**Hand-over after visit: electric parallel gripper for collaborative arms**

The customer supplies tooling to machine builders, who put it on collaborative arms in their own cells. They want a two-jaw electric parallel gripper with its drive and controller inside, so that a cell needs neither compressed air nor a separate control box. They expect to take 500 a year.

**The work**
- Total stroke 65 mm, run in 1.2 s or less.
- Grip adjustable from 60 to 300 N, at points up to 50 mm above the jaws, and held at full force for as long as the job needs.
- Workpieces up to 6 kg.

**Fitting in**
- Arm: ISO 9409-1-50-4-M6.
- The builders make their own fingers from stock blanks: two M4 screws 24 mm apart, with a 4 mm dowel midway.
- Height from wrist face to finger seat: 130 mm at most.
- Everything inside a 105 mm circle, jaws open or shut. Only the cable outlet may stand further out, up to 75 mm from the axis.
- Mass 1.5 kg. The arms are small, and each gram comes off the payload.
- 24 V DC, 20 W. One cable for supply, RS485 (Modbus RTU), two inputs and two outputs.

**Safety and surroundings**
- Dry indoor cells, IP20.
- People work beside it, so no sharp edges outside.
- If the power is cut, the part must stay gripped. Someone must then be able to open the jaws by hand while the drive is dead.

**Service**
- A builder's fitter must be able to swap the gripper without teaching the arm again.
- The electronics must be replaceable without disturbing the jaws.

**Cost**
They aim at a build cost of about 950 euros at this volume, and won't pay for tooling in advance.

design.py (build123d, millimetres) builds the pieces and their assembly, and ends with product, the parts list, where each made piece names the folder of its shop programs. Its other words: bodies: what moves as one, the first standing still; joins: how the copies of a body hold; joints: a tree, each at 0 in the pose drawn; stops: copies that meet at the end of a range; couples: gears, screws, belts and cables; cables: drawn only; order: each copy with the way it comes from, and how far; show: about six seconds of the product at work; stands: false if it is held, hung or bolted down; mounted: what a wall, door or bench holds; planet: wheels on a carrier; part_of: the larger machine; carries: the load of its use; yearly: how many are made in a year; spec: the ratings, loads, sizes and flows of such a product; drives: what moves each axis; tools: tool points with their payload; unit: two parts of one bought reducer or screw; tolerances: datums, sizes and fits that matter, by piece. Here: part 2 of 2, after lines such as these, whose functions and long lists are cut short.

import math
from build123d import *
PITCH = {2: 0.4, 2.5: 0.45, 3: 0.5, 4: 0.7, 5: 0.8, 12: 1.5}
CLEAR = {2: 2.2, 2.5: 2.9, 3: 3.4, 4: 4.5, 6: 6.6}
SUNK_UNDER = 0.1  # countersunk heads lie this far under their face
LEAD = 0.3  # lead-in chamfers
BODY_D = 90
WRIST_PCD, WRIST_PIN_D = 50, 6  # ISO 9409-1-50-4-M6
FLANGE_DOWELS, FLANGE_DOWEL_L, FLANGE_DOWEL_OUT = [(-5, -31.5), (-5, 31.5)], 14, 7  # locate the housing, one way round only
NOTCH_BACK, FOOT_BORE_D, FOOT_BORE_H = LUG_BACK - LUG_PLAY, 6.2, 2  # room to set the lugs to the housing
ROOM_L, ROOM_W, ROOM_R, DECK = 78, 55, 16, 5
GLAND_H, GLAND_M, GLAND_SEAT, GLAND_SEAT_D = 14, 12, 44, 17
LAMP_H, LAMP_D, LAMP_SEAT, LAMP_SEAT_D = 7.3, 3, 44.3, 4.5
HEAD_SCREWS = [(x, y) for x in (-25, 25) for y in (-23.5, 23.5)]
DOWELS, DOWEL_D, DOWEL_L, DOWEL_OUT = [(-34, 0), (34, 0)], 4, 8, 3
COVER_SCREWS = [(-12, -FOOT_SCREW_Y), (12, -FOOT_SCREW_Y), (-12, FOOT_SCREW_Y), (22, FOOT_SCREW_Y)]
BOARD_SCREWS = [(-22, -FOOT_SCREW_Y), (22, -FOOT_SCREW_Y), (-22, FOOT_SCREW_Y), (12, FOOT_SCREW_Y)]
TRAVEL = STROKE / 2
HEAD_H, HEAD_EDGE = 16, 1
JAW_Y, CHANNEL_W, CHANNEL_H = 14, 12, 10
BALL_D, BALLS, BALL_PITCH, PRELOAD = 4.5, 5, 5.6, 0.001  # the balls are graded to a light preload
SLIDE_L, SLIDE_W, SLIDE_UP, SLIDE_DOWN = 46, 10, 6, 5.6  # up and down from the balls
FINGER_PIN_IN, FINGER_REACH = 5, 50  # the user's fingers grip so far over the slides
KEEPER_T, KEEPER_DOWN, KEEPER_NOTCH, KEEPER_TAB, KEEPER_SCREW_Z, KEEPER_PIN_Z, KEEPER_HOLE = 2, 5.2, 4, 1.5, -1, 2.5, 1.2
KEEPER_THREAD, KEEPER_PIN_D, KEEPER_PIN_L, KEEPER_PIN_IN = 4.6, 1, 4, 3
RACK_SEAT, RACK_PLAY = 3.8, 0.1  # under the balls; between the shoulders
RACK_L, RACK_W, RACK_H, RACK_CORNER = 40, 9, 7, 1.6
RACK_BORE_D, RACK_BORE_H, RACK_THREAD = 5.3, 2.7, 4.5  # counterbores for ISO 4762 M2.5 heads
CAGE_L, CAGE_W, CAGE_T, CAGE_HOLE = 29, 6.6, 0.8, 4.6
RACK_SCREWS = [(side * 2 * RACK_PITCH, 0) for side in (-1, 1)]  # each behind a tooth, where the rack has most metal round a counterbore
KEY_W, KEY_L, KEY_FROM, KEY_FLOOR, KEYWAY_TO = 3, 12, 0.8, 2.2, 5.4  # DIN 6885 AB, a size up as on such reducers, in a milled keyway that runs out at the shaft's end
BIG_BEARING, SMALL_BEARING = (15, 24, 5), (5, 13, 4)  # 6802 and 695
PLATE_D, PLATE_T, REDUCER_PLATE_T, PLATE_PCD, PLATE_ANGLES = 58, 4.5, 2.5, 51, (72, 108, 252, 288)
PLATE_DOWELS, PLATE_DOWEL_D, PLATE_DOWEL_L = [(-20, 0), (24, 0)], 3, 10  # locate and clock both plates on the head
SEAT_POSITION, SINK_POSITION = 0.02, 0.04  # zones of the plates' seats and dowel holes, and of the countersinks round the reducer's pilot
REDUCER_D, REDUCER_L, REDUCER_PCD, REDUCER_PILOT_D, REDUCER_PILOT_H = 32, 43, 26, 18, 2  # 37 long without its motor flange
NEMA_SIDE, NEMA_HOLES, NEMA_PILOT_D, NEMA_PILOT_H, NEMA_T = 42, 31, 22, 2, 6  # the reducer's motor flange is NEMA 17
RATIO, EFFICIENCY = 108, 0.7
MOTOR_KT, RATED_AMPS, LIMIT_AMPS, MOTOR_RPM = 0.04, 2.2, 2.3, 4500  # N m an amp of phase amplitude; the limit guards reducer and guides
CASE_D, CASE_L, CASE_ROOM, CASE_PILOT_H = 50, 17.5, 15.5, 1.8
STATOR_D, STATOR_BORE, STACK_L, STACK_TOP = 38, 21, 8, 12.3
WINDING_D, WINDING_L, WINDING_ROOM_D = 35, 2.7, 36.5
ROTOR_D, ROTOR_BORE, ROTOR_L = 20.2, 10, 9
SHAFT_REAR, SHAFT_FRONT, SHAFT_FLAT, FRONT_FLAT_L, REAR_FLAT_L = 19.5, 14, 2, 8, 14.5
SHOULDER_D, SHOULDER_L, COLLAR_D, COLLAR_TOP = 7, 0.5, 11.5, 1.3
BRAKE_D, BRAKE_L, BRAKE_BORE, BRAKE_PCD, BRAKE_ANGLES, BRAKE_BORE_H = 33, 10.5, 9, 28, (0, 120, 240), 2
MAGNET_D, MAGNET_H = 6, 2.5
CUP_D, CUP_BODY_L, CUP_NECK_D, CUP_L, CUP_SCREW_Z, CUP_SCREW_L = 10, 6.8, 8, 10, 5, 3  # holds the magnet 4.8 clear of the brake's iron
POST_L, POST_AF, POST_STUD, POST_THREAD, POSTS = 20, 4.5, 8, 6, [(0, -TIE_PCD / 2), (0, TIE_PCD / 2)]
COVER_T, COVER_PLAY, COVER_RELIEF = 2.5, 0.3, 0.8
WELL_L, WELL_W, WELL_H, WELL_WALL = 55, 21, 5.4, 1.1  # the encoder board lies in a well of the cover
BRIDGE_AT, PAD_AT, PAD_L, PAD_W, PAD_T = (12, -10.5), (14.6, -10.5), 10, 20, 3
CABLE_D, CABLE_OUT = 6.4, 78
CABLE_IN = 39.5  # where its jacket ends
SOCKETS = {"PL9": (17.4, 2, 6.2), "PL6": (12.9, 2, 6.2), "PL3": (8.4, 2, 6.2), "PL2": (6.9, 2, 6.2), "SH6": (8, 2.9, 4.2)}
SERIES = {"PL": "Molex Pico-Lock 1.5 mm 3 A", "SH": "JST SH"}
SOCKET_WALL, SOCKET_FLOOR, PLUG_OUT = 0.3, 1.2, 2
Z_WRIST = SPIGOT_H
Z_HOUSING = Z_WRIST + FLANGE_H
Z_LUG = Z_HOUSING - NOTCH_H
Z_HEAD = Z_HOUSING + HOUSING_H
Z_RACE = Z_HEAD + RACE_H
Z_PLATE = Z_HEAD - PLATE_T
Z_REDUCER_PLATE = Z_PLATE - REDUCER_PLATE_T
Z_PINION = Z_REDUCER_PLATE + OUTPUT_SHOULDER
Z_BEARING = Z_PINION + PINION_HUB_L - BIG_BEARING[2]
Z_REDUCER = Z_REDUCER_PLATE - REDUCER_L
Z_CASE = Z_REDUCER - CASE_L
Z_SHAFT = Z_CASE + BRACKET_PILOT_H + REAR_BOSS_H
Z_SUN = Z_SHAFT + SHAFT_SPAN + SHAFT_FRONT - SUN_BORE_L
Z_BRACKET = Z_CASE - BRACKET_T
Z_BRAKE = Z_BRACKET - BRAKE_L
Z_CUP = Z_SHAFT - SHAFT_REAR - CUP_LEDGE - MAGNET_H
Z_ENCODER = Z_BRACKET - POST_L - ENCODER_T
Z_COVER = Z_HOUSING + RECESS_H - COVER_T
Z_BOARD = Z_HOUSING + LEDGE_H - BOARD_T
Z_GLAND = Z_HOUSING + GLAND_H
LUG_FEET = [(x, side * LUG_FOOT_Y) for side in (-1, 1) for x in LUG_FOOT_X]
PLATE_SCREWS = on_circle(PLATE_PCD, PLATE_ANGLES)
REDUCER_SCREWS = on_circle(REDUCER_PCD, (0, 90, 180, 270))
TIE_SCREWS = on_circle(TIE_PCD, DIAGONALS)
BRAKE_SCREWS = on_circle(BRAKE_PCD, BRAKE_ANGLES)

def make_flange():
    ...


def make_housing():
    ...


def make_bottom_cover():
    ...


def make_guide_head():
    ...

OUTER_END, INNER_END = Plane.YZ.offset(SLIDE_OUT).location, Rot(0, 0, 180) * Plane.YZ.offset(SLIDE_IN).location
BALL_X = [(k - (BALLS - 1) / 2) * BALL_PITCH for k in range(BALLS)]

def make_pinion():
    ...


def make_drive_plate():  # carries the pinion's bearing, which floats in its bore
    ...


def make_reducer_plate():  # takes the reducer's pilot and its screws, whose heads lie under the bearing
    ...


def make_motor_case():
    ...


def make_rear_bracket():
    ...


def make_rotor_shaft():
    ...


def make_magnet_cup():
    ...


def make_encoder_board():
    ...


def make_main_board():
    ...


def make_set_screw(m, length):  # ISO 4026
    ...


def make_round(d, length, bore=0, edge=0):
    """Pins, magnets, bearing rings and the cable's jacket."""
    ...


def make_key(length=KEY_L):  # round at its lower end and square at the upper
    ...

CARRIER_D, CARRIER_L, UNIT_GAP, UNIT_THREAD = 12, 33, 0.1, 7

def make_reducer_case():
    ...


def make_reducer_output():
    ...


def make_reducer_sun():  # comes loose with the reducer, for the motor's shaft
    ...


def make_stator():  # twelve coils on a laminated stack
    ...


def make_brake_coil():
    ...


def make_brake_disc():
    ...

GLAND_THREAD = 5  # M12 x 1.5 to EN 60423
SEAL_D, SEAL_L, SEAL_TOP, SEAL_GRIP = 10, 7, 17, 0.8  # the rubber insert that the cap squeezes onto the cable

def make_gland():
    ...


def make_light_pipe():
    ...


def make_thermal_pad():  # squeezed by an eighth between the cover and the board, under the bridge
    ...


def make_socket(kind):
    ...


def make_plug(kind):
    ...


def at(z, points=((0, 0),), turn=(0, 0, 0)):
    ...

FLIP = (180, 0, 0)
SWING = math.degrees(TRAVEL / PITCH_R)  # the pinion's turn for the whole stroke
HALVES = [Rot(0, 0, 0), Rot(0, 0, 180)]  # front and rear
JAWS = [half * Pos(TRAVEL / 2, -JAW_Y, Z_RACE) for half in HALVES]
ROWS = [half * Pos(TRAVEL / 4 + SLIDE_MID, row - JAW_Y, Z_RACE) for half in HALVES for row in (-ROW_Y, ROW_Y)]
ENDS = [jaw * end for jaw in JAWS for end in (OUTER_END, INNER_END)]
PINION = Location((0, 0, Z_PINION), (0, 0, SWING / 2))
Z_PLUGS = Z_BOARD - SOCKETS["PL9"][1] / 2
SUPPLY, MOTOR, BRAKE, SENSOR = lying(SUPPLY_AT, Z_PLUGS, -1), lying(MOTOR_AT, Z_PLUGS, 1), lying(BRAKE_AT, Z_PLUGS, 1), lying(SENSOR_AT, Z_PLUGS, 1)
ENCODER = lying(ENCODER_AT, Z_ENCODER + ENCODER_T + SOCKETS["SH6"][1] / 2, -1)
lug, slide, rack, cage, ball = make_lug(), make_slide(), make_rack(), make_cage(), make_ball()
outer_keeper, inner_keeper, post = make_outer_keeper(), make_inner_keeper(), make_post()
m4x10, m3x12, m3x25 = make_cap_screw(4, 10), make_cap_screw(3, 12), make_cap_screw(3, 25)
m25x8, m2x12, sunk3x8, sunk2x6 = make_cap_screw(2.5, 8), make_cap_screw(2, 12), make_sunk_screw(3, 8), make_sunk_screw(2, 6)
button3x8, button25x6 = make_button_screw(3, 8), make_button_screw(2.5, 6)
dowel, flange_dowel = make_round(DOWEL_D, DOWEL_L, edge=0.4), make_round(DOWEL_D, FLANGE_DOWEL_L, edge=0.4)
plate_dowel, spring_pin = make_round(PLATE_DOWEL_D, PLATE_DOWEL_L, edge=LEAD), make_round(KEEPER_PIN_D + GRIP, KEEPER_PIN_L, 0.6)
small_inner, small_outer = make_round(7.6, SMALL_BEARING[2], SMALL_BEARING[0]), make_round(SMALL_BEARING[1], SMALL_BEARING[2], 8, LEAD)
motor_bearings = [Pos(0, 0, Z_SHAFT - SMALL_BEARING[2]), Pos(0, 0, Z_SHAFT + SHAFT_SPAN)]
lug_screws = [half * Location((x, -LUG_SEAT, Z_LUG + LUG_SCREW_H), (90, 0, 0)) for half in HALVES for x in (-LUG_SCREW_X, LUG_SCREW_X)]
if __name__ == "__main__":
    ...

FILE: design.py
    assembly = Compound(children=[
        Location((0, 0, Z_HOUSING)) * make_housing(),  # Housing-1
        Location((0, 0, Z_WRIST)) * make_flange(),  # Flange-1
        *[place * flange_dowel for place in at(Z_HOUSING + FLANGE_DOWEL_OUT - FLANGE_DOWEL_L, FLANGE_DOWELS)],  # Flange dowel
        *[half * Pos(0, 0, Z_LUG) * lug for half in HALVES],  # Lug
        *[place * button3x8 for place in at(Z_WRIST + FOOT_BORE_H, LUG_FEET, FLIP)],  # Foot screw
        *[place * m4x10 for place in lug_screws],  # Lug screw
        Location((0, 0, Z_HEAD)) * make_guide_head(),  # Guide head-1
        *[place * dowel for place in at(Z_HEAD + DOWEL_OUT - DOWEL_L, DOWELS)],  # Dowel
        *[place * m4x10 for place in at(Z_HEAD - DECK, HEAD_SCREWS, FLIP)],  # Head screw
        *[jaw * slide for jaw in JAWS],  # Slide
        *[jaw * Pos(0, 0, -RACK_SEAT - RACK_H) * rack for jaw in JAWS],  # Rack
        *[jaw * place * m25x8 for jaw in JAWS for place in at(RACK_BORE_H - RACK_SEAT - RACK_H, RACK_SCREWS, FLIP)],  # Rack screw
        *[jaw * OUTER_END * outer_keeper for jaw in JAWS],  # Outer keeper
        *[jaw * INNER_END * inner_keeper for jaw in JAWS],  # Inner keeper
        *[end * Pos(0, KEEPER_SCREW_Z, KEEPER_T - SUNK_UNDER) * sunk2x6 for end in ENDS],  # Keeper screw
        *[end * Pos(0, KEEPER_PIN_Z, -KEEPER_PIN_IN) * spring_pin for end in ENDS],  # Keeper pin
        *[row * Plane.XZ.offset(-CAGE_T / 2).location * cage for row in ROWS],  # Cage
        *[row * Pos(x, 0, 0) * ball for row in ROWS for x in BALL_X],  # Ball
        PINION * make_pinion(),  # Pinion-1
        PINION * make_key(),  # Key-1
        Location((0, 0, Z_BEARING)) * make_round(17.9, BIG_BEARING[2], BIG_BEARING[0]),  # Pinion bearing inner-1
        Location((0, 0, Z_BEARING)) * make_round(BIG_BEARING[1], BIG_BEARING[2], 18.3, LEAD),  # Pinion bearing outer-1
        Location((0, 0, Z_PLATE)) * make_drive_plate(),  # Drive plate-1
        *[place * plate_dowel for place in at(Z_HEAD + DOWEL_OUT - PLATE_DOWEL_L, PLATE_DOWELS)],  # Plate dowel
        Location((0, 0, Z_PLATE), FLIP) * make_reducer_plate(),  # Reducer plate-1
        *[place * m3x12 for place in at(Z_REDUCER_PLATE, PLATE_SCREWS, FLIP)],  # Plate screw
        Location((0, 0, Z_REDUCER)) * make_reducer_case(),  # Reducer case-1
        PINION * make_reducer_output(),  # Reducer output-1
        Location((0, 0, Z_SUN)) * make_reducer_sun(),  # Reducer sun-1
        *[place * sunk3x8 for place in at(Z_PLATE - SUNK_UNDER, REDUCER_SCREWS)],  # Reducer screw
        Location((0, 0, Z_CASE)) * make_motor_case(),  # Motor case-1
        Location((0, 0, Z_CASE + STACK_TOP)) * make_stator(),  # Stator-1
        Location((0, 0, Z_SHAFT + COLLAR_TOP)) * make_round(ROTOR_D, ROTOR_L, ROTOR_BORE),  # Rotor-1
        Location((0, 0, Z_SHAFT)) * make_rotor_shaft(),  # Rotor shaft-1
        *[place * small_inner for place in motor_bearings],  # Motor bearing inner
        *[place * small_outer for place in motor_bearings],  # Motor bearing outer
        Location((0, 0, Z_BRACKET)) * make_rear_bracket(),  # Rear bracket-1
        *[place * m3x25 for place in at(Z_BRACKET, TIE_SCREWS, FLIP)],  # Tie screw
        Location((0, 0, Z_BRACKET)) * make_brake_coil(),  # Brake coil-1
        Location((0, 0, Z_BRACKET)) * make_brake_disc(),  # Brake disc-1
        *[place * m2x12 for place in at(Z_BRAKE + BRAKE_BORE_H, BRAKE_SCREWS, FLIP)],  # Brake screw
        Location((0, 0, Z_CUP)) * make_magnet_cup(),  # Magnet cup-1
        Location((SHAFT_FLAT + CUP_SCREW_L, 0, Z_CUP + CUP_SCREW_Z), (0, 90, 0)) * make_set_screw(2, CUP_SCREW_L),  # Cup screw-1
        Location((0, 0, Z_CUP)) * make_round(MAGNET_D, MAGNET_H, edge=0.2),  # Encoder magnet-1
        *[place * post for place in at(Z_BRACKET - POST_L, POSTS)],  # Post
        Location((0, 0, Z_ENCODER)) * make_encoder_board(),  # Encoder board-1
        *[place * button25x6 for place in at(Z_ENCODER, POSTS, FLIP)],  # Encoder screw
        Location((0, 0, Z_COVER)) * make_bottom_cover(),  # Bottom cover-1
        *[place * sunk3x8 for place in at(Z_COVER + SUNK_UNDER, COVER_SCREWS, FLIP)],  # Cover screw
        Location((*PAD_AT, Z_COVER + COVER_T - COVER_RELIEF)) * make_thermal_pad(),  # Thermal pad-1
        Location((0, 0, Z_BOARD)) * make_main_board(),  # Main board-1
        *[place * button25x6 for place in at(Z_BOARD, BOARD_SCREWS, FLIP)],  # Board screw
        SUPPLY * make_socket("PL9"),  # Supply socket-1
        SUPPLY * make_plug("PL9"),  # Supply plug-1
        MOTOR * make_socket("PL3"),  # Motor socket-1
        MOTOR * make_plug("PL3"),  # Motor plug-1
        BRAKE * make_socket("PL2"),  # Brake socket-1
        BRAKE * make_plug("PL2"),  # Brake plug-1
        SENSOR * make_socket("PL6"),  # Sensor socket-1
        SENSOR * make_plug("PL6"),  # Sensor plug-1
        ENCODER * make_socket("SH6"),  # Encoder socket-1
        ENCODER * make_plug("SH6"),  # Encoder plug-1
        Location((-GLAND_SEAT, 0, Z_GLAND), (0, -90, 0)) * make_gland(),  # Cable gland-1
        Location((SEAL_L - SEAL_TOP - GLAND_SEAT, 0, Z_GLAND), (0, -90, 0)) * make_round(SEAL_D, SEAL_L, CABLE_D - SEAL_GRIP),  # Gland seal-1
        Location((-CABLE_IN, 0, Z_GLAND), (0, -90, 0)) * make_round(CABLE_D, CABLE_OUT - CABLE_IN, edge=LEAD),  # Cable-1
        Location((LAMP_SEAT, 0, Z_HOUSING + LAMP_H), (0, 90, 0)) * make_light_pipe(),  # Light pipe-1
    ])


# ================================================================ the product
def copies(name, last, first=1):
    return [f"{name}-{k}" for k in range(first, last + 1)]


def made(name, material, finish, **more):
    return {name: {"folder": name.lower().replace(" ", "_"), "material": material, "finish": finish, **more}}


def threads(m, points, start, end, male=False):
    return [{"male": male, "d": m, "pitch": PITCH[m], "from": [x, y, start], "to": [x, y, end]} for x, y in points]


def put(names, way=None, travel=None):
    return {"put": [names] if isinstance(names, str) else names, **({"from": way, "travel": travel} if way else {})}


def plate_tolerances(seat_d, thickness, sinks=()):
    """The face between the two plates, the bored seat and the round dowel hole are the datums."""
    seat, dowel = [0, 0, thickness / 2], [*PLATE_DOWELS[0], thickness / 2]
    return {"general": "ISO 2768-mK", "datums": [[0, PLATE_D / 3, 0], seat, dowel],
            "features": [{"at": seat, "d": seat_d, "size": "H6", "position": SEAT_POSITION}, {"at": dowel, "size": "H7", "position": SEAT_POSITION},
                         *[{"at": [x, y, thickness - LEAD], "d": CLEAR[3], "position": SINK_POSITION} for x, y in sinks]]}


def jaw_copies(k):
    return [f"{name}-{k}" for name in ("Slide", "Rack", "Outer keeper", "Inner keeper")] + \
        [c for name in ("Rack screw", "Keeper screw", "Keeper pin") for c in copies(name, 2 * k, 2 * k - 1)]


def row_balls(k):
    return copies("Ball", k * BALLS, (k - 1) * BALLS + 1)


def plug_end(place, kind, across=0):
    """Where a lead leaves its plug."""
    return list((place * Pos(across, 0, SOCKETS[kind][2] + PLUG_OUT)).position)


def lead(d, colour, *way):
    return {"d": d, "finish": f"{colour} plastic", "through": [["frame", point, direction] for point, direction in way]}


def round_the_edge(place, kind, n):
    """Down past the main board's end, and in under it to the plug; n counts the leads from the plug's middle."""
    x, y, z = plug_end(place, kind, PLUG_PITCH * n)
    side = math.copysign(1, x)
    return [([side * DROP_X, y, z + BEND_R], BELOW), ([side * (DROP_X - BEND_R), y, z], [-side, 0, 0]), ([x, y, z], [-side, 0, 0])]


def supply_way(n):
    return [([-CABLE_IN, n * CORE_D / 2, Z_GLAND + (-1) ** n * CORE_D / 2], RIGHT), *round_the_edge(SUPPLY, "PL9", n)]


def phase_way(n):
    y = n * PLUG_PITCH
    return [([WINDING_D / 2, y, Z_PHASES], RIGHT), ([CASE_D / 2, y, Z_PHASES], RIGHT), *round_the_edge(MOTOR, "PL3", n)]


def brake_way(n):
    y, z = n * PLUG_PITCH, Z_BRAKE + BRAKE_L / 2
    return [([BRAKE_D / 2, y, z], RIGHT), ([DROP_X - 2 * BEND_R, y, z], RIGHT), *round_the_edge(BRAKE, "PL2", n)]


def encoder_way(n):
    start, end = plug_end(ENCODER, "SH6", n), plug_end(SENSOR, "PL6", PLUG_PITCH * n)
    return [(start, LEFT), ([WELL_WALL - WELL_W / 2, (start[1] + end[1]) / 2, Z_PLUGS - WIRE_D / 2], [start[0] - WELL_W / 2, end[1] - start[1], 2]), (end, LEFT)]


ABOVE, BELOW, RIGHT, LEFT, FRONT, BACK = [0, 0, 1], [0, 0, -1], [1, 0, 0], [-1, 0, 0], [0, -1, 0], [0, 1, 0]
SIDES = (("front", 1, LEFT), ("rear", 2, RIGHT))  # each jaw's name, number and the way it opens
CAGES = [(f"{name} {row} cage", 2 * k - 1 + n, name, k, way) for name, k, way in SIDES for n, row in enumerate(("outer", "inner"))]
REDUCER = f"planetary reducer {REDUCER_D} mm, three stages, {RATIO}:1, 7 N m"
FRAMELESS = f"frameless brushless servo motor {STATOR_D} mm, 24 V 40 W, {MOTOR_RPM} rpm"
HOLDING_BRAKE = f"spring-applied brake {BRAKE_D} mm, 24 V 4 W, 0.15 N m"
GLAND = "cable gland M12 x 1.5, nickel-plated brass"
CORES = ("white", "yellow", "black", "blue", "grey", "brown", "orange", "violet", "red")  # bus (two), 0 V, outputs (two), inputs (two), brake release, 24 V
Z_PHASES = Z_CASE + STACK_TOP - STACK_L - WINDING_L / 2 - LEAD
CORE_D, WIRE_D, PLUG_PITCH, BEND_R, DROP_X = 1.2, 0.8, 1.5, 4, 35
RATED_TORQUE, PEAK_TORQUE = (MOTOR_KT * amps * RATIO * EFFICIENCY for amps in (RATED_AMPS, LIMIT_AMPS))
CAGE_FEED, CAGE_ASIDE, PLUG_WAY = 30, 4, 5.5  # moves at assembly

product = {
    "name": "Collaborative electric parallel gripper",
    "yearly": 500,
    "pieces": {
        **made("Housing", "aluminium 6061-T6", "#7d7e80 anodised"),
        **made("Flange", "aluminium 6061-T6", "#ea4a1c anodised"),
        **made("Lug", "aluminium 6061-T6", "#ea4a1c anodised"),
        **made("Bottom cover", "aluminium 6061-T6", "aluminium"),
        # The races are 60 HRC: a ball dents them at 1900 N, and the end ball takes 650 N of a 300 N grip.
        **made("Guide head", "bearing steel 100Cr6", "#c8c9cb nickel"),
        **made("Slide", "bearing steel 100Cr6", "#c8c9cb nickel"),
        **made("Rack", "alloy steel 42CrMo4", "blackened steel"),
        **made("Outer keeper", "stainless steel 304", "stainless steel"),
        **made("Inner keeper", "stainless steel 304", "stainless steel"),
        **made("Cage", "brass C260", "brass", set=True),
        **made("Pinion", "case-hardening steel 16MnCr5", "steel"),
        **made("Drive plate", "aluminium 6061-T6", "aluminium"),
        **made("Reducer plate", "aluminium 6061-T6", "aluminium"),
        **made("Motor case", "aluminium 6061-T6", "aluminium"),
        **made("Rear bracket", "aluminium 6061-T6", "aluminium"),
        **made("Rotor shaft", "stainless steel 303", "stainless steel"),
        **made("Magnet cup", "brass C360", "brass"),
        **made("Encoder board", "FR4", "green plastic"),
        **made("Main board", "FR4", "green plastic"),
        "Thermal pad": {"bought": f"self-adhesive thermal gap pad {PAD_L} x {PAD_W} x {PAD_T}", "material": "silicone", "finish": "#8fb4d8 plastic", "grams": 3},
        # Screws are class 10.9, or A2-70 where they are stainless; all are set with threadlocker
        "Foot screw": {"bought": "ISO7380 M3x8"},
        "Lug screw": {"bought": "ISO4762 M4x10", "finish": "stainless steel"},
        "Head screw": {"bought": "ISO4762 M4x10"},
        "Rack screw": {"bought": "ISO4762 M2.5x8"},
        "Keeper screw": {"bought": "ISO10642 M2x6", "finish": "stainless steel"},
        "Plate screw": {"bought": "ISO4762 M3x12"},
        "Reducer screw": {"bought": "ISO10642 M3x8"},
        "Tie screw": {"bought": "ISO4762 M3x25"},
        "Brake screw": {"bought": "ISO4762 M2x12"},
        "Cup screw": {"bought": f"ISO4026 M2x{CUP_SCREW_L}", "finish": "stainless steel"},
        "Encoder screw": {"bought": "ISO7380 M2.5x6"},
        "Cover screw": {"bought": "ISO10642 M3x8"},
        "Board screw": {"bought": "ISO7380 M2.5x6"},
        "Dowel": {"bought": f"ISO2338 {DOWEL_D}x{DOWEL_L}"},
        "Flange dowel": {"bought": f"ISO2338 {DOWEL_D}x{FLANGE_DOWEL_L}"},
        "Plate dowel": {"bought": f"ISO2338 {PLATE_DOWEL_D}x{PLATE_DOWEL_L}"},
        "Keeper pin": {"bought": "spring pin ISO 8752 1 x 4", "material": "spring steel", "finish": "blackened steel", "grams": 0.02},
        "Post": {"bought": f"hexagon spacer M2.5 x {POST_L}, male and female", "material": "brass C360", "finish": "brass", "grams": 2,
                 "threads": threads(2.5, [(0, 0)], POST_L, POST_L + POST_STUD, True) + threads(2.5, [(0, 0)], 0, UNIT_THREAD)},
        "Ball": {"bought": f"BALL {BALL_D}"},
        "Key": {"bought": f"parallel key DIN 6885 AB {KEY_W} x {KEY_W} x {KEY_L}", "material": "steel C45", "finish": "steel", "grams": 0.8},
        "Pinion bearing inner": {"bought": "BEARING 6802"},
        "Pinion bearing outer": {"bought": "BEARING 6802"},
        "Motor bearing inner": {"bought": "BEARING 695"},
        "Motor bearing outer": {"bought": "BEARING 695"},
        "Reducer case": {"bought": REDUCER, "material": "steel C45", "finish": "blackened steel", "grams": 215,
                         "threads": threads(3, REDUCER_SCREWS, REDUCER_L, REDUCER_L - UNIT_THREAD) + threads(3, TIE_SCREWS, 0, NEMA_T)},
        "Reducer output": {"bought": REDUCER, "material": "alloy steel 42CrMo4", "finish": "steel", "grams": 25},
        "Reducer sun": {"bought": REDUCER, "material": "alloy steel 42CrMo4", "finish": "steel", "grams": 4},
        "Stator": {"bought": FRAMELESS, "finish": "copper", "grams": 60},
        "Rotor": {"bought": FRAMELESS, "finish": "steel", "grams": 17},
        "Brake coil": {"bought": HOLDING_BRAKE, "finish": "zinc steel", "grams": 50},
        "Brake disc": {"bought": HOLDING_BRAKE, "finish": "blackened steel", "grams": 4},
        "Encoder magnet": {"bought": f"MAGNET {MAGNET_D}x{MAGNET_H}"},  # a disc that is magnetised across its diameter
        **{f"{name} {half}": {"bought": f"{SERIES[kind[:2]]} {half}, {kind[2]} ways", "material": "PA6", "finish": "white plastic", "grams": 0.2}
           for name, kind in (("Supply", "PL9"), ("Motor", "PL3"), ("Brake", "PL2"), ("Sensor", "PL6"), ("Encoder", "SH6")) for half in ("socket", "plug")},
        "Cable gland": {"bought": GLAND, "material": "brass C360", "finish": "chrome", "grams": 20,
                        "threads": threads(GLAND_M, [(0, 0)], 0, -GLAND_THREAD, True)},
        "Gland seal": {"bought": GLAND, "material": "rubber NBR", "finish": "black rubber", "grams": 0.4},
        "Cable": {"bought": "PUR cable 9 x 0.25 mm2", "material": "TPU", "finish": "black rubber", "grams": 3},  # a stub of the lead to the arm
        "Light pipe": {"bought": "barbed press-in light pipe 3 mm", "material": "PC", "finish": "white plastic", "grams": 0.1},
    },
    "bodies": {
        "frame": ["Housing-1"],
        "pinion": ["Pinion-1", "Key-1", "Reducer output-1", "Pinion bearing inner-1"],
        "rotor": ["Rotor shaft-1", "Rotor-1", "Reducer sun-1", "Brake disc-1", "Magnet cup-1", "Cup screw-1", "Encoder magnet-1",
                  *copies("Motor bearing inner", 2)],
        **{f"{name} jaw": jaw_copies(k) for name, k, _ in SIDES},
        **{cage_name: [f"Cage-{n}"] for cage_name, n, *_ in CAGES},
        **{copy.lower(): [copy] for _, n, *_ in CAGES for copy in row_balls(n)},
    },
    "joins": [
        *[[pin, "Housing-1", "press"] for pin in copies("Dowel", 2)],
        *[[f"Keeper pin-{n}", f"Slide-{(n + 1) // 2}", "press"] for n in range(1, 5)],
        *[[pin, "Flange-1", "press"] for pin in copies("Flange dowel", 2)],
        *[[pin, "Drive plate-1", "press"] for pin in copies("Plate dowel", 2)],
        *[[ring, "Rotor shaft-1", "press"] for ring in copies("Motor bearing inner", 2)],
        ["Pinion bearing inner-1", "Pinion-1", "press"],
        ["Stator-1", "Motor case-1", "glue"],
        ["Motor bearing outer-2", "Motor case-1", "glue"],  # retaining compound
        ["Thermal pad-1", "Bottom cover-1", "glue"],
        ["Rotor-1", "Rotor shaft-1", "glue"],
        ["Reducer sun-1", "Rotor shaft-1", "glue"],
        ["Pinion-1", "Reducer output-1", "glue"],  # retaining compound fills the play, so that the key can't bed in
        ["Encoder magnet-1", "Magnet cup-1", "glue"],
        ["Light pipe-1", "Housing-1", "press"],
        ["Gland seal-1", "Cable-1", "clamp"],
        *[[f"{name} socket-1", "Main board-1", "solder"] for name in ("Supply", "Motor", "Brake", "Sensor")],
        ["Encoder socket-1", "Encoder board-1", "solder"],
        # The four plugs on the main board latch, and the encoder's has a friction lock
        *[[f"{name} plug-1", f"{name} socket-1", "press"] for name in ("Supply", "Motor", "Brake", "Sensor", "Encoder")],
    ],
    "joints": [
        {"name": "grip", "type": "hinge", "on": "frame", "moves": "pinion", "at": [0, 0, Z_PINION], "axis": BELOW, "range": [0, SWING]},
        {"name": "rotor", "type": "hinge", "on": "frame", "moves": "rotor", "at": [0, 0, Z_SHAFT], "axis": BELOW},
        *[{"name": f"{name} jaw", "type": "slide", "on": "frame", "moves": f"{name} jaw", "at": list(JAWS[k - 1].position), "axis": way, "range": [0, TRAVEL]}
          for name, k, way in SIDES],
        *[{"name": cage_name, "type": "slide", "on": "frame", "moves": cage_name, "at": list(ROWS[n - 1].position), "axis": way, "range": [0, TRAVEL / 2]}
          for cage_name, n, _, _, way in CAGES],
        *[{"name": copy.lower(), "type": "hinge", "on": cage_name, "moves": copy.lower(), "at": list((ROWS[n - 1] * Pos(x, 0, 0)).position),
           "axis": ABOVE if "outer" in cage_name else BELOW} for cage_name, n, *_ in CAGES for copy, x in zip(row_balls(n), BALL_X)],
    ],
    # Each rack meets the end of its trough 0.3 mm beyond the rated stroke
    "stops": [{"joint": f"{name} jaw", "at": end, "between": [f"Rack-{k}", "Guide head-1"]} for name, k, _ in SIDES for end in (0, TRAVEL)],
    "couples": [
        {"follows": "rotor", "drive": "grip", "ratio": RATIO, "between": ["Reducer sun-1", "Reducer output-1"], "unit": True},
        *[{"follows": f"{name} jaw", "drive": "grip", "ratio": TRAVEL / SWING, "between": [f"Rack-{k}", "Pinion-1"]} for name, k, _ in SIDES],
        # A cage that has crept is pushed back by a keeper with 40 N a jaw, less than the lightest grip.
        # The balls are preloaded between slide and head, roll there, and carry their cage half as far as the slide; they pass no power
        *[{"follows": cage_name, "drive": f"{name} jaw", "ratio": 0.5, "between": [row_balls(n)[BALLS // 2], f"Slide-{k}"], "friction": True, "planet": True}
          for cage_name, n, name, k, _ in CAGES],
        *[{"follows": copy.lower(), "drive": f"{name} jaw", "ratio": math.degrees(math.sqrt(2) / BALL_D), "between": [copy, f"Slide-{k}"], "friction": True, "planet": True}
          for _, n, name, k, _ in CAGES for copy in row_balls(n)],
    ],
    # The rated 6.65 N m gives 370 N on each rack, and 340 N at each finger after mesh and guide; 320 N with warm magnets.
    # The motor can keep 300 N up at 1.95 A; it meets the part at a quarter of its speed.
    # The brake shuts on every grip while the motor still pushes, and holds without power: 0.15 N m against the 0.05 that can come back through the reducer.
    "drives": [{"joint": "grip", "by": ["Stator-1", "Rotor-1"], "rated": RATED_TORQUE, "peak": PEAK_TORQUE, "speed": MOTOR_RPM * 6 / RATIO, "brake": True}],
    "tools": [{"on": "Slide-1", "at": [TRAVEL / 2, -JAW_Y, Z_RACE + SLIDE_UP], "payload_kg": 6}],  # both jaws share the workpiece
    # Rails: 24 V from the arm through the cable and the supply socket, 0.8 A rated and 2 A peak, behind a 2.5 A fuse, a polarity diode and a surge diode;
    #        3.3 V, 0.1 A, from the main board's step-down converter. Both are extra-low voltage, so the housing has no earth wire.
    #        The 24 V rail has 200 uF for 4 A of ripple, and a brake chopper from 28 V. When it falls, the controller stops the rotor and stores its count of turns.
    # Motor: 2.3 A peak from the main board's three-phase bridge (2.5 A), by three leads of 0.25 mm2 to the motor plug (3 A).
    # Brake: 24 V, 0.17 A to lift and half of that to hold, from the main board's low-side switch, by two leads to the brake plug.
    # Encoder: 3.3 V and SPI from the main board's controller, by a six-core lead between the sensor plug and the encoder plug.
    # Host: RS485, two inputs and two outputs, in six cores of the cable; each bears a short to 24 V. Stop: the arm cuts the 24 V, and the brake falls in.
    # Release: 24 V on the ninth core, from a hold-to-run button with its own battery, lifts the brake while the drive stays dead; the jaws can then be pushed open by hand.
    "cables": [
        *[lead(CORE_D, colour, *supply_way(k - 4)) for k, colour in enumerate(CORES)],
        *[lead(CORE_D, colour, *phase_way(k - 1)) for k, colour in enumerate(("yellow", "green", "blue"))],
        *[lead(WIRE_D, colour, *brake_way(k - 0.5)) for k, colour in enumerate(("red", "black"))],
        *[lead(WIRE_D, colour, *encoder_way(k - 2.5)) for k, colour in enumerate(("yellow", "white", "green", "blue", "red", "black"))],
    ],
    "order": [
        # Each rack is pushed against its lip, and against the shoulder that takes the grip, before its screws are tightened.
        *[{"group": f"{name} slide", "steps": [
            put(f"Slide-{k}"), put(f"Rack-{k}", BELOW, 10), put(copies("Rack screw", 2 * k, 2 * k - 1), BELOW, 15),
            put(f"Keeper pin-{2 * k - 1}", [-way[0], 0, 0], 8), put(f"Keeper pin-{2 * k}", way, 8)]} for name, k, way in SIDES],
        # The balls lie in a jig; the strip is laid over them and staked on both faces.
        *[{"group": cage_name, "steps": [put(row_balls(n)), put(f"Cage-{n}", FRONT, 6)]} for cage_name, n, *_ in CAGES],
        {"group": "pinion", "steps": [put("Pinion-1"), put(["Pinion bearing inner-1", "Pinion bearing outer-1"], BELOW, 10)]},
        {"group": "plate", "steps": [put("Drive plate-1"), put(copies("Plate dowel", 2), ABOVE, 10)]},

        {"group": "gearing", "steps": [
            put(["Reducer case-1", "Reducer output-1"]), put("Reducer plate-1", ABOVE, 20), put(copies("Reducer screw", 4), ABOVE, 12),
            put("Key-1", ABOVE, 15), put("@pinion", ABOVE, 15), put("@plate", ABOVE, 20)]},
        {"group": "rotor", "steps": [
            put("Rotor shaft-1"), put("Rotor-1", ABOVE, 30),
            put(["Motor bearing inner-1", "Motor bearing outer-1"], BELOW, 25), put(["Motor bearing inner-2", "Motor bearing outer-2"], ABOVE, 20)]},
        {"group": "cup", "steps": [put("Magnet cup-1"), put("Encoder magnet-1", BELOW, 6)]},
        # The posts hold the motor together, so it is run before it meets the reducer.
        {"group": "motor", "steps": [
            put("Motor case-1"), put("Stator-1", BELOW, 20), put("@rotor", BELOW, 35), put("Rear bracket-1", BELOW, 25), put(copies("Post", 2), BELOW, 12),
            put(["Brake coil-1", "Brake disc-1"], BELOW, 25), put(copies("Brake screw", 3), BELOW, 18),
            put("@cup", BELOW, 15), put("Cup screw-1", RIGHT, 6), put("Reducer sun-1", ABOVE, 12)]},
        {"group": "head", "steps": [
            put("Guide head-1"), *[put(f"@{name} slide", ABOVE, 20) for name, *_ in SIDES],
            *[put(copy, [-way[0], 0, 0], 15) for _, k, way in SIDES for copy in (f"Outer keeper-{k}", f"Keeper screw-{2 * k - 1}")],
            # Each cage is laid into the head's raceway in the free half of the channel, and pushed into the slide's lead-in, which lifts the slide by 0.2.
            # The first row goes in slack, the second with 20 N.
            *[{"put": [f"@{cage_name}"], "path": [[way[0] * CAGE_FEED, 0, 0], [0, way[0] * CAGE_ASIDE * (-1) ** n, 0], [0, 0, HEAD_H]]}
              for cage_name, n, *_, way in CAGES],
            *[put(copy, way, 45) for _, k, way in SIDES for copy in (f"Inner keeper-{k}", f"Keeper screw-{2 * k}")],
            put("@gearing", BELOW, 15), put(copies("Plate screw", 4), BELOW, 60),
            # With the brake lifted, the cup is turned until the sun finds its planets.
            put("@motor", BELOW, 20), put(copies("Tie screw", 4), BELOW, 50)]},
        {"group": "board", "steps": [put("Main board-1"), put([f"{name} socket-1" for name in ("Supply", "Motor", "Brake", "Sensor")], BELOW, 6)]},
        {"group": "encoder", "steps": [put("Encoder board-1"), put("Encoder socket-1", ABOVE, 6), put("Encoder plug-1", LEFT, 8)]},
        {"group": "cover", "steps": [put("Bottom cover-1"), put("Thermal pad-1", ABOVE, 6)]},
        {"group": "flange", "steps": [put("Flange-1"), put(copies("Flange dowel", 2), ABOVE, 10)]},
        put("Housing-1"), put(copies("Dowel", 2), ABOVE, 10), put("Light pipe-1", RIGHT, 12), put(["Cable gland-1", "Gland seal-1"], LEFT, 12),
        # The cable comes with its plug on; its free end goes out through the gland while the housing is empty.
        {"put": ["Cable-1"], "path": [[CABLE_OUT - CABLE_IN + BEND_R, 0, 0], [0, 0, -Z_GLAND]]},
        put("@head", ABOVE, 100), put(copies("Head screw", 4), BELOW, 100), put("@board", BELOW, 20), put(copies("Board screw", 4), BELOW, 15),
        # The leads hang past the board's ends, and are plugged in on its underside, in view; the gland is tightened after that.
        *[{"put": [f"{name} plug-1"], "path": [[side * PLUG_WAY, 0, 0], [0, 0, -Z_BOARD]]} for name, side in (("Supply", -1), ("Motor", 1), ("Brake", 1), ("Sensor", 1))],
        put("@encoder", BELOW, 10), put(copies("Encoder screw", 2), BELOW, 10), put("@cover", BELOW, 20), put(copies("Cover screw", 4), BELOW, 12),
        # The dowels locate the flange; each lug is then pushed against the housing, over a 0.02 shim, and its foot is screwed down.
        put("@flange", BELOW, 25), put("Lug-1", FRONT, 15), put("Lug-2", BACK, 15), put(copies("Foot screw", 6), BELOW, 15),
        put(copies("Lug screw", 2), FRONT, 20), put(copies("Lug screw", 4, 3), BACK, 20),
    ],
    "show": [{"move": {"grip": SWING}, "seconds": 1.2}, {"move": {"grip": SWING / 3}, "seconds": 1}, {"move": {"grip": SWING / 3}, "seconds": 0.8},
             {"move": {"grip": SWING}, "seconds": 1}, {"move": {"grip": 0}, "seconds": 2}],
    # The pinion's bearing runs in line with the reducer's own: each plate's seat is bored in one set-up with its dowel holes.
    "tolerances": {"Drive plate": plate_tolerances(BIG_BEARING[1], PLATE_T),
                   "Reducer plate": plate_tolerances(REDUCER_PILOT_D, REDUCER_PLATE_T, REDUCER_SCREWS)},
    "carries": [{"on": ["Slide-1", "Slide-2"], "newtons": 600}],
    "stands": False,
    "mounted": ["Flange-1"],
    "part_of": "collaborative robot arm",
    "spec": {"grams": 1500, "volts": 24, "watts": 20, "ip": 20, "size": [None, BODY_D, Z_RACE + SLIDE_UP], "mates": [["Flange-1", f"PCD {WRIST_PCD}"]],
             "work": [{"drive": "grip", "by": "motor", "out": f"{name} jaw", "travel": TRAVEL, "newtons": 300, "rated": 1000 * RATED_TORQUE / 2}
                      for name, *_ in SIDES],
             "loads": [{"on": f"Slide-{k}", "newtons": 300, "way": way, "at": [0, 0, Z_RACE + SLIDE_UP + FINGER_REACH]} for _, k, way in SIDES]},
}
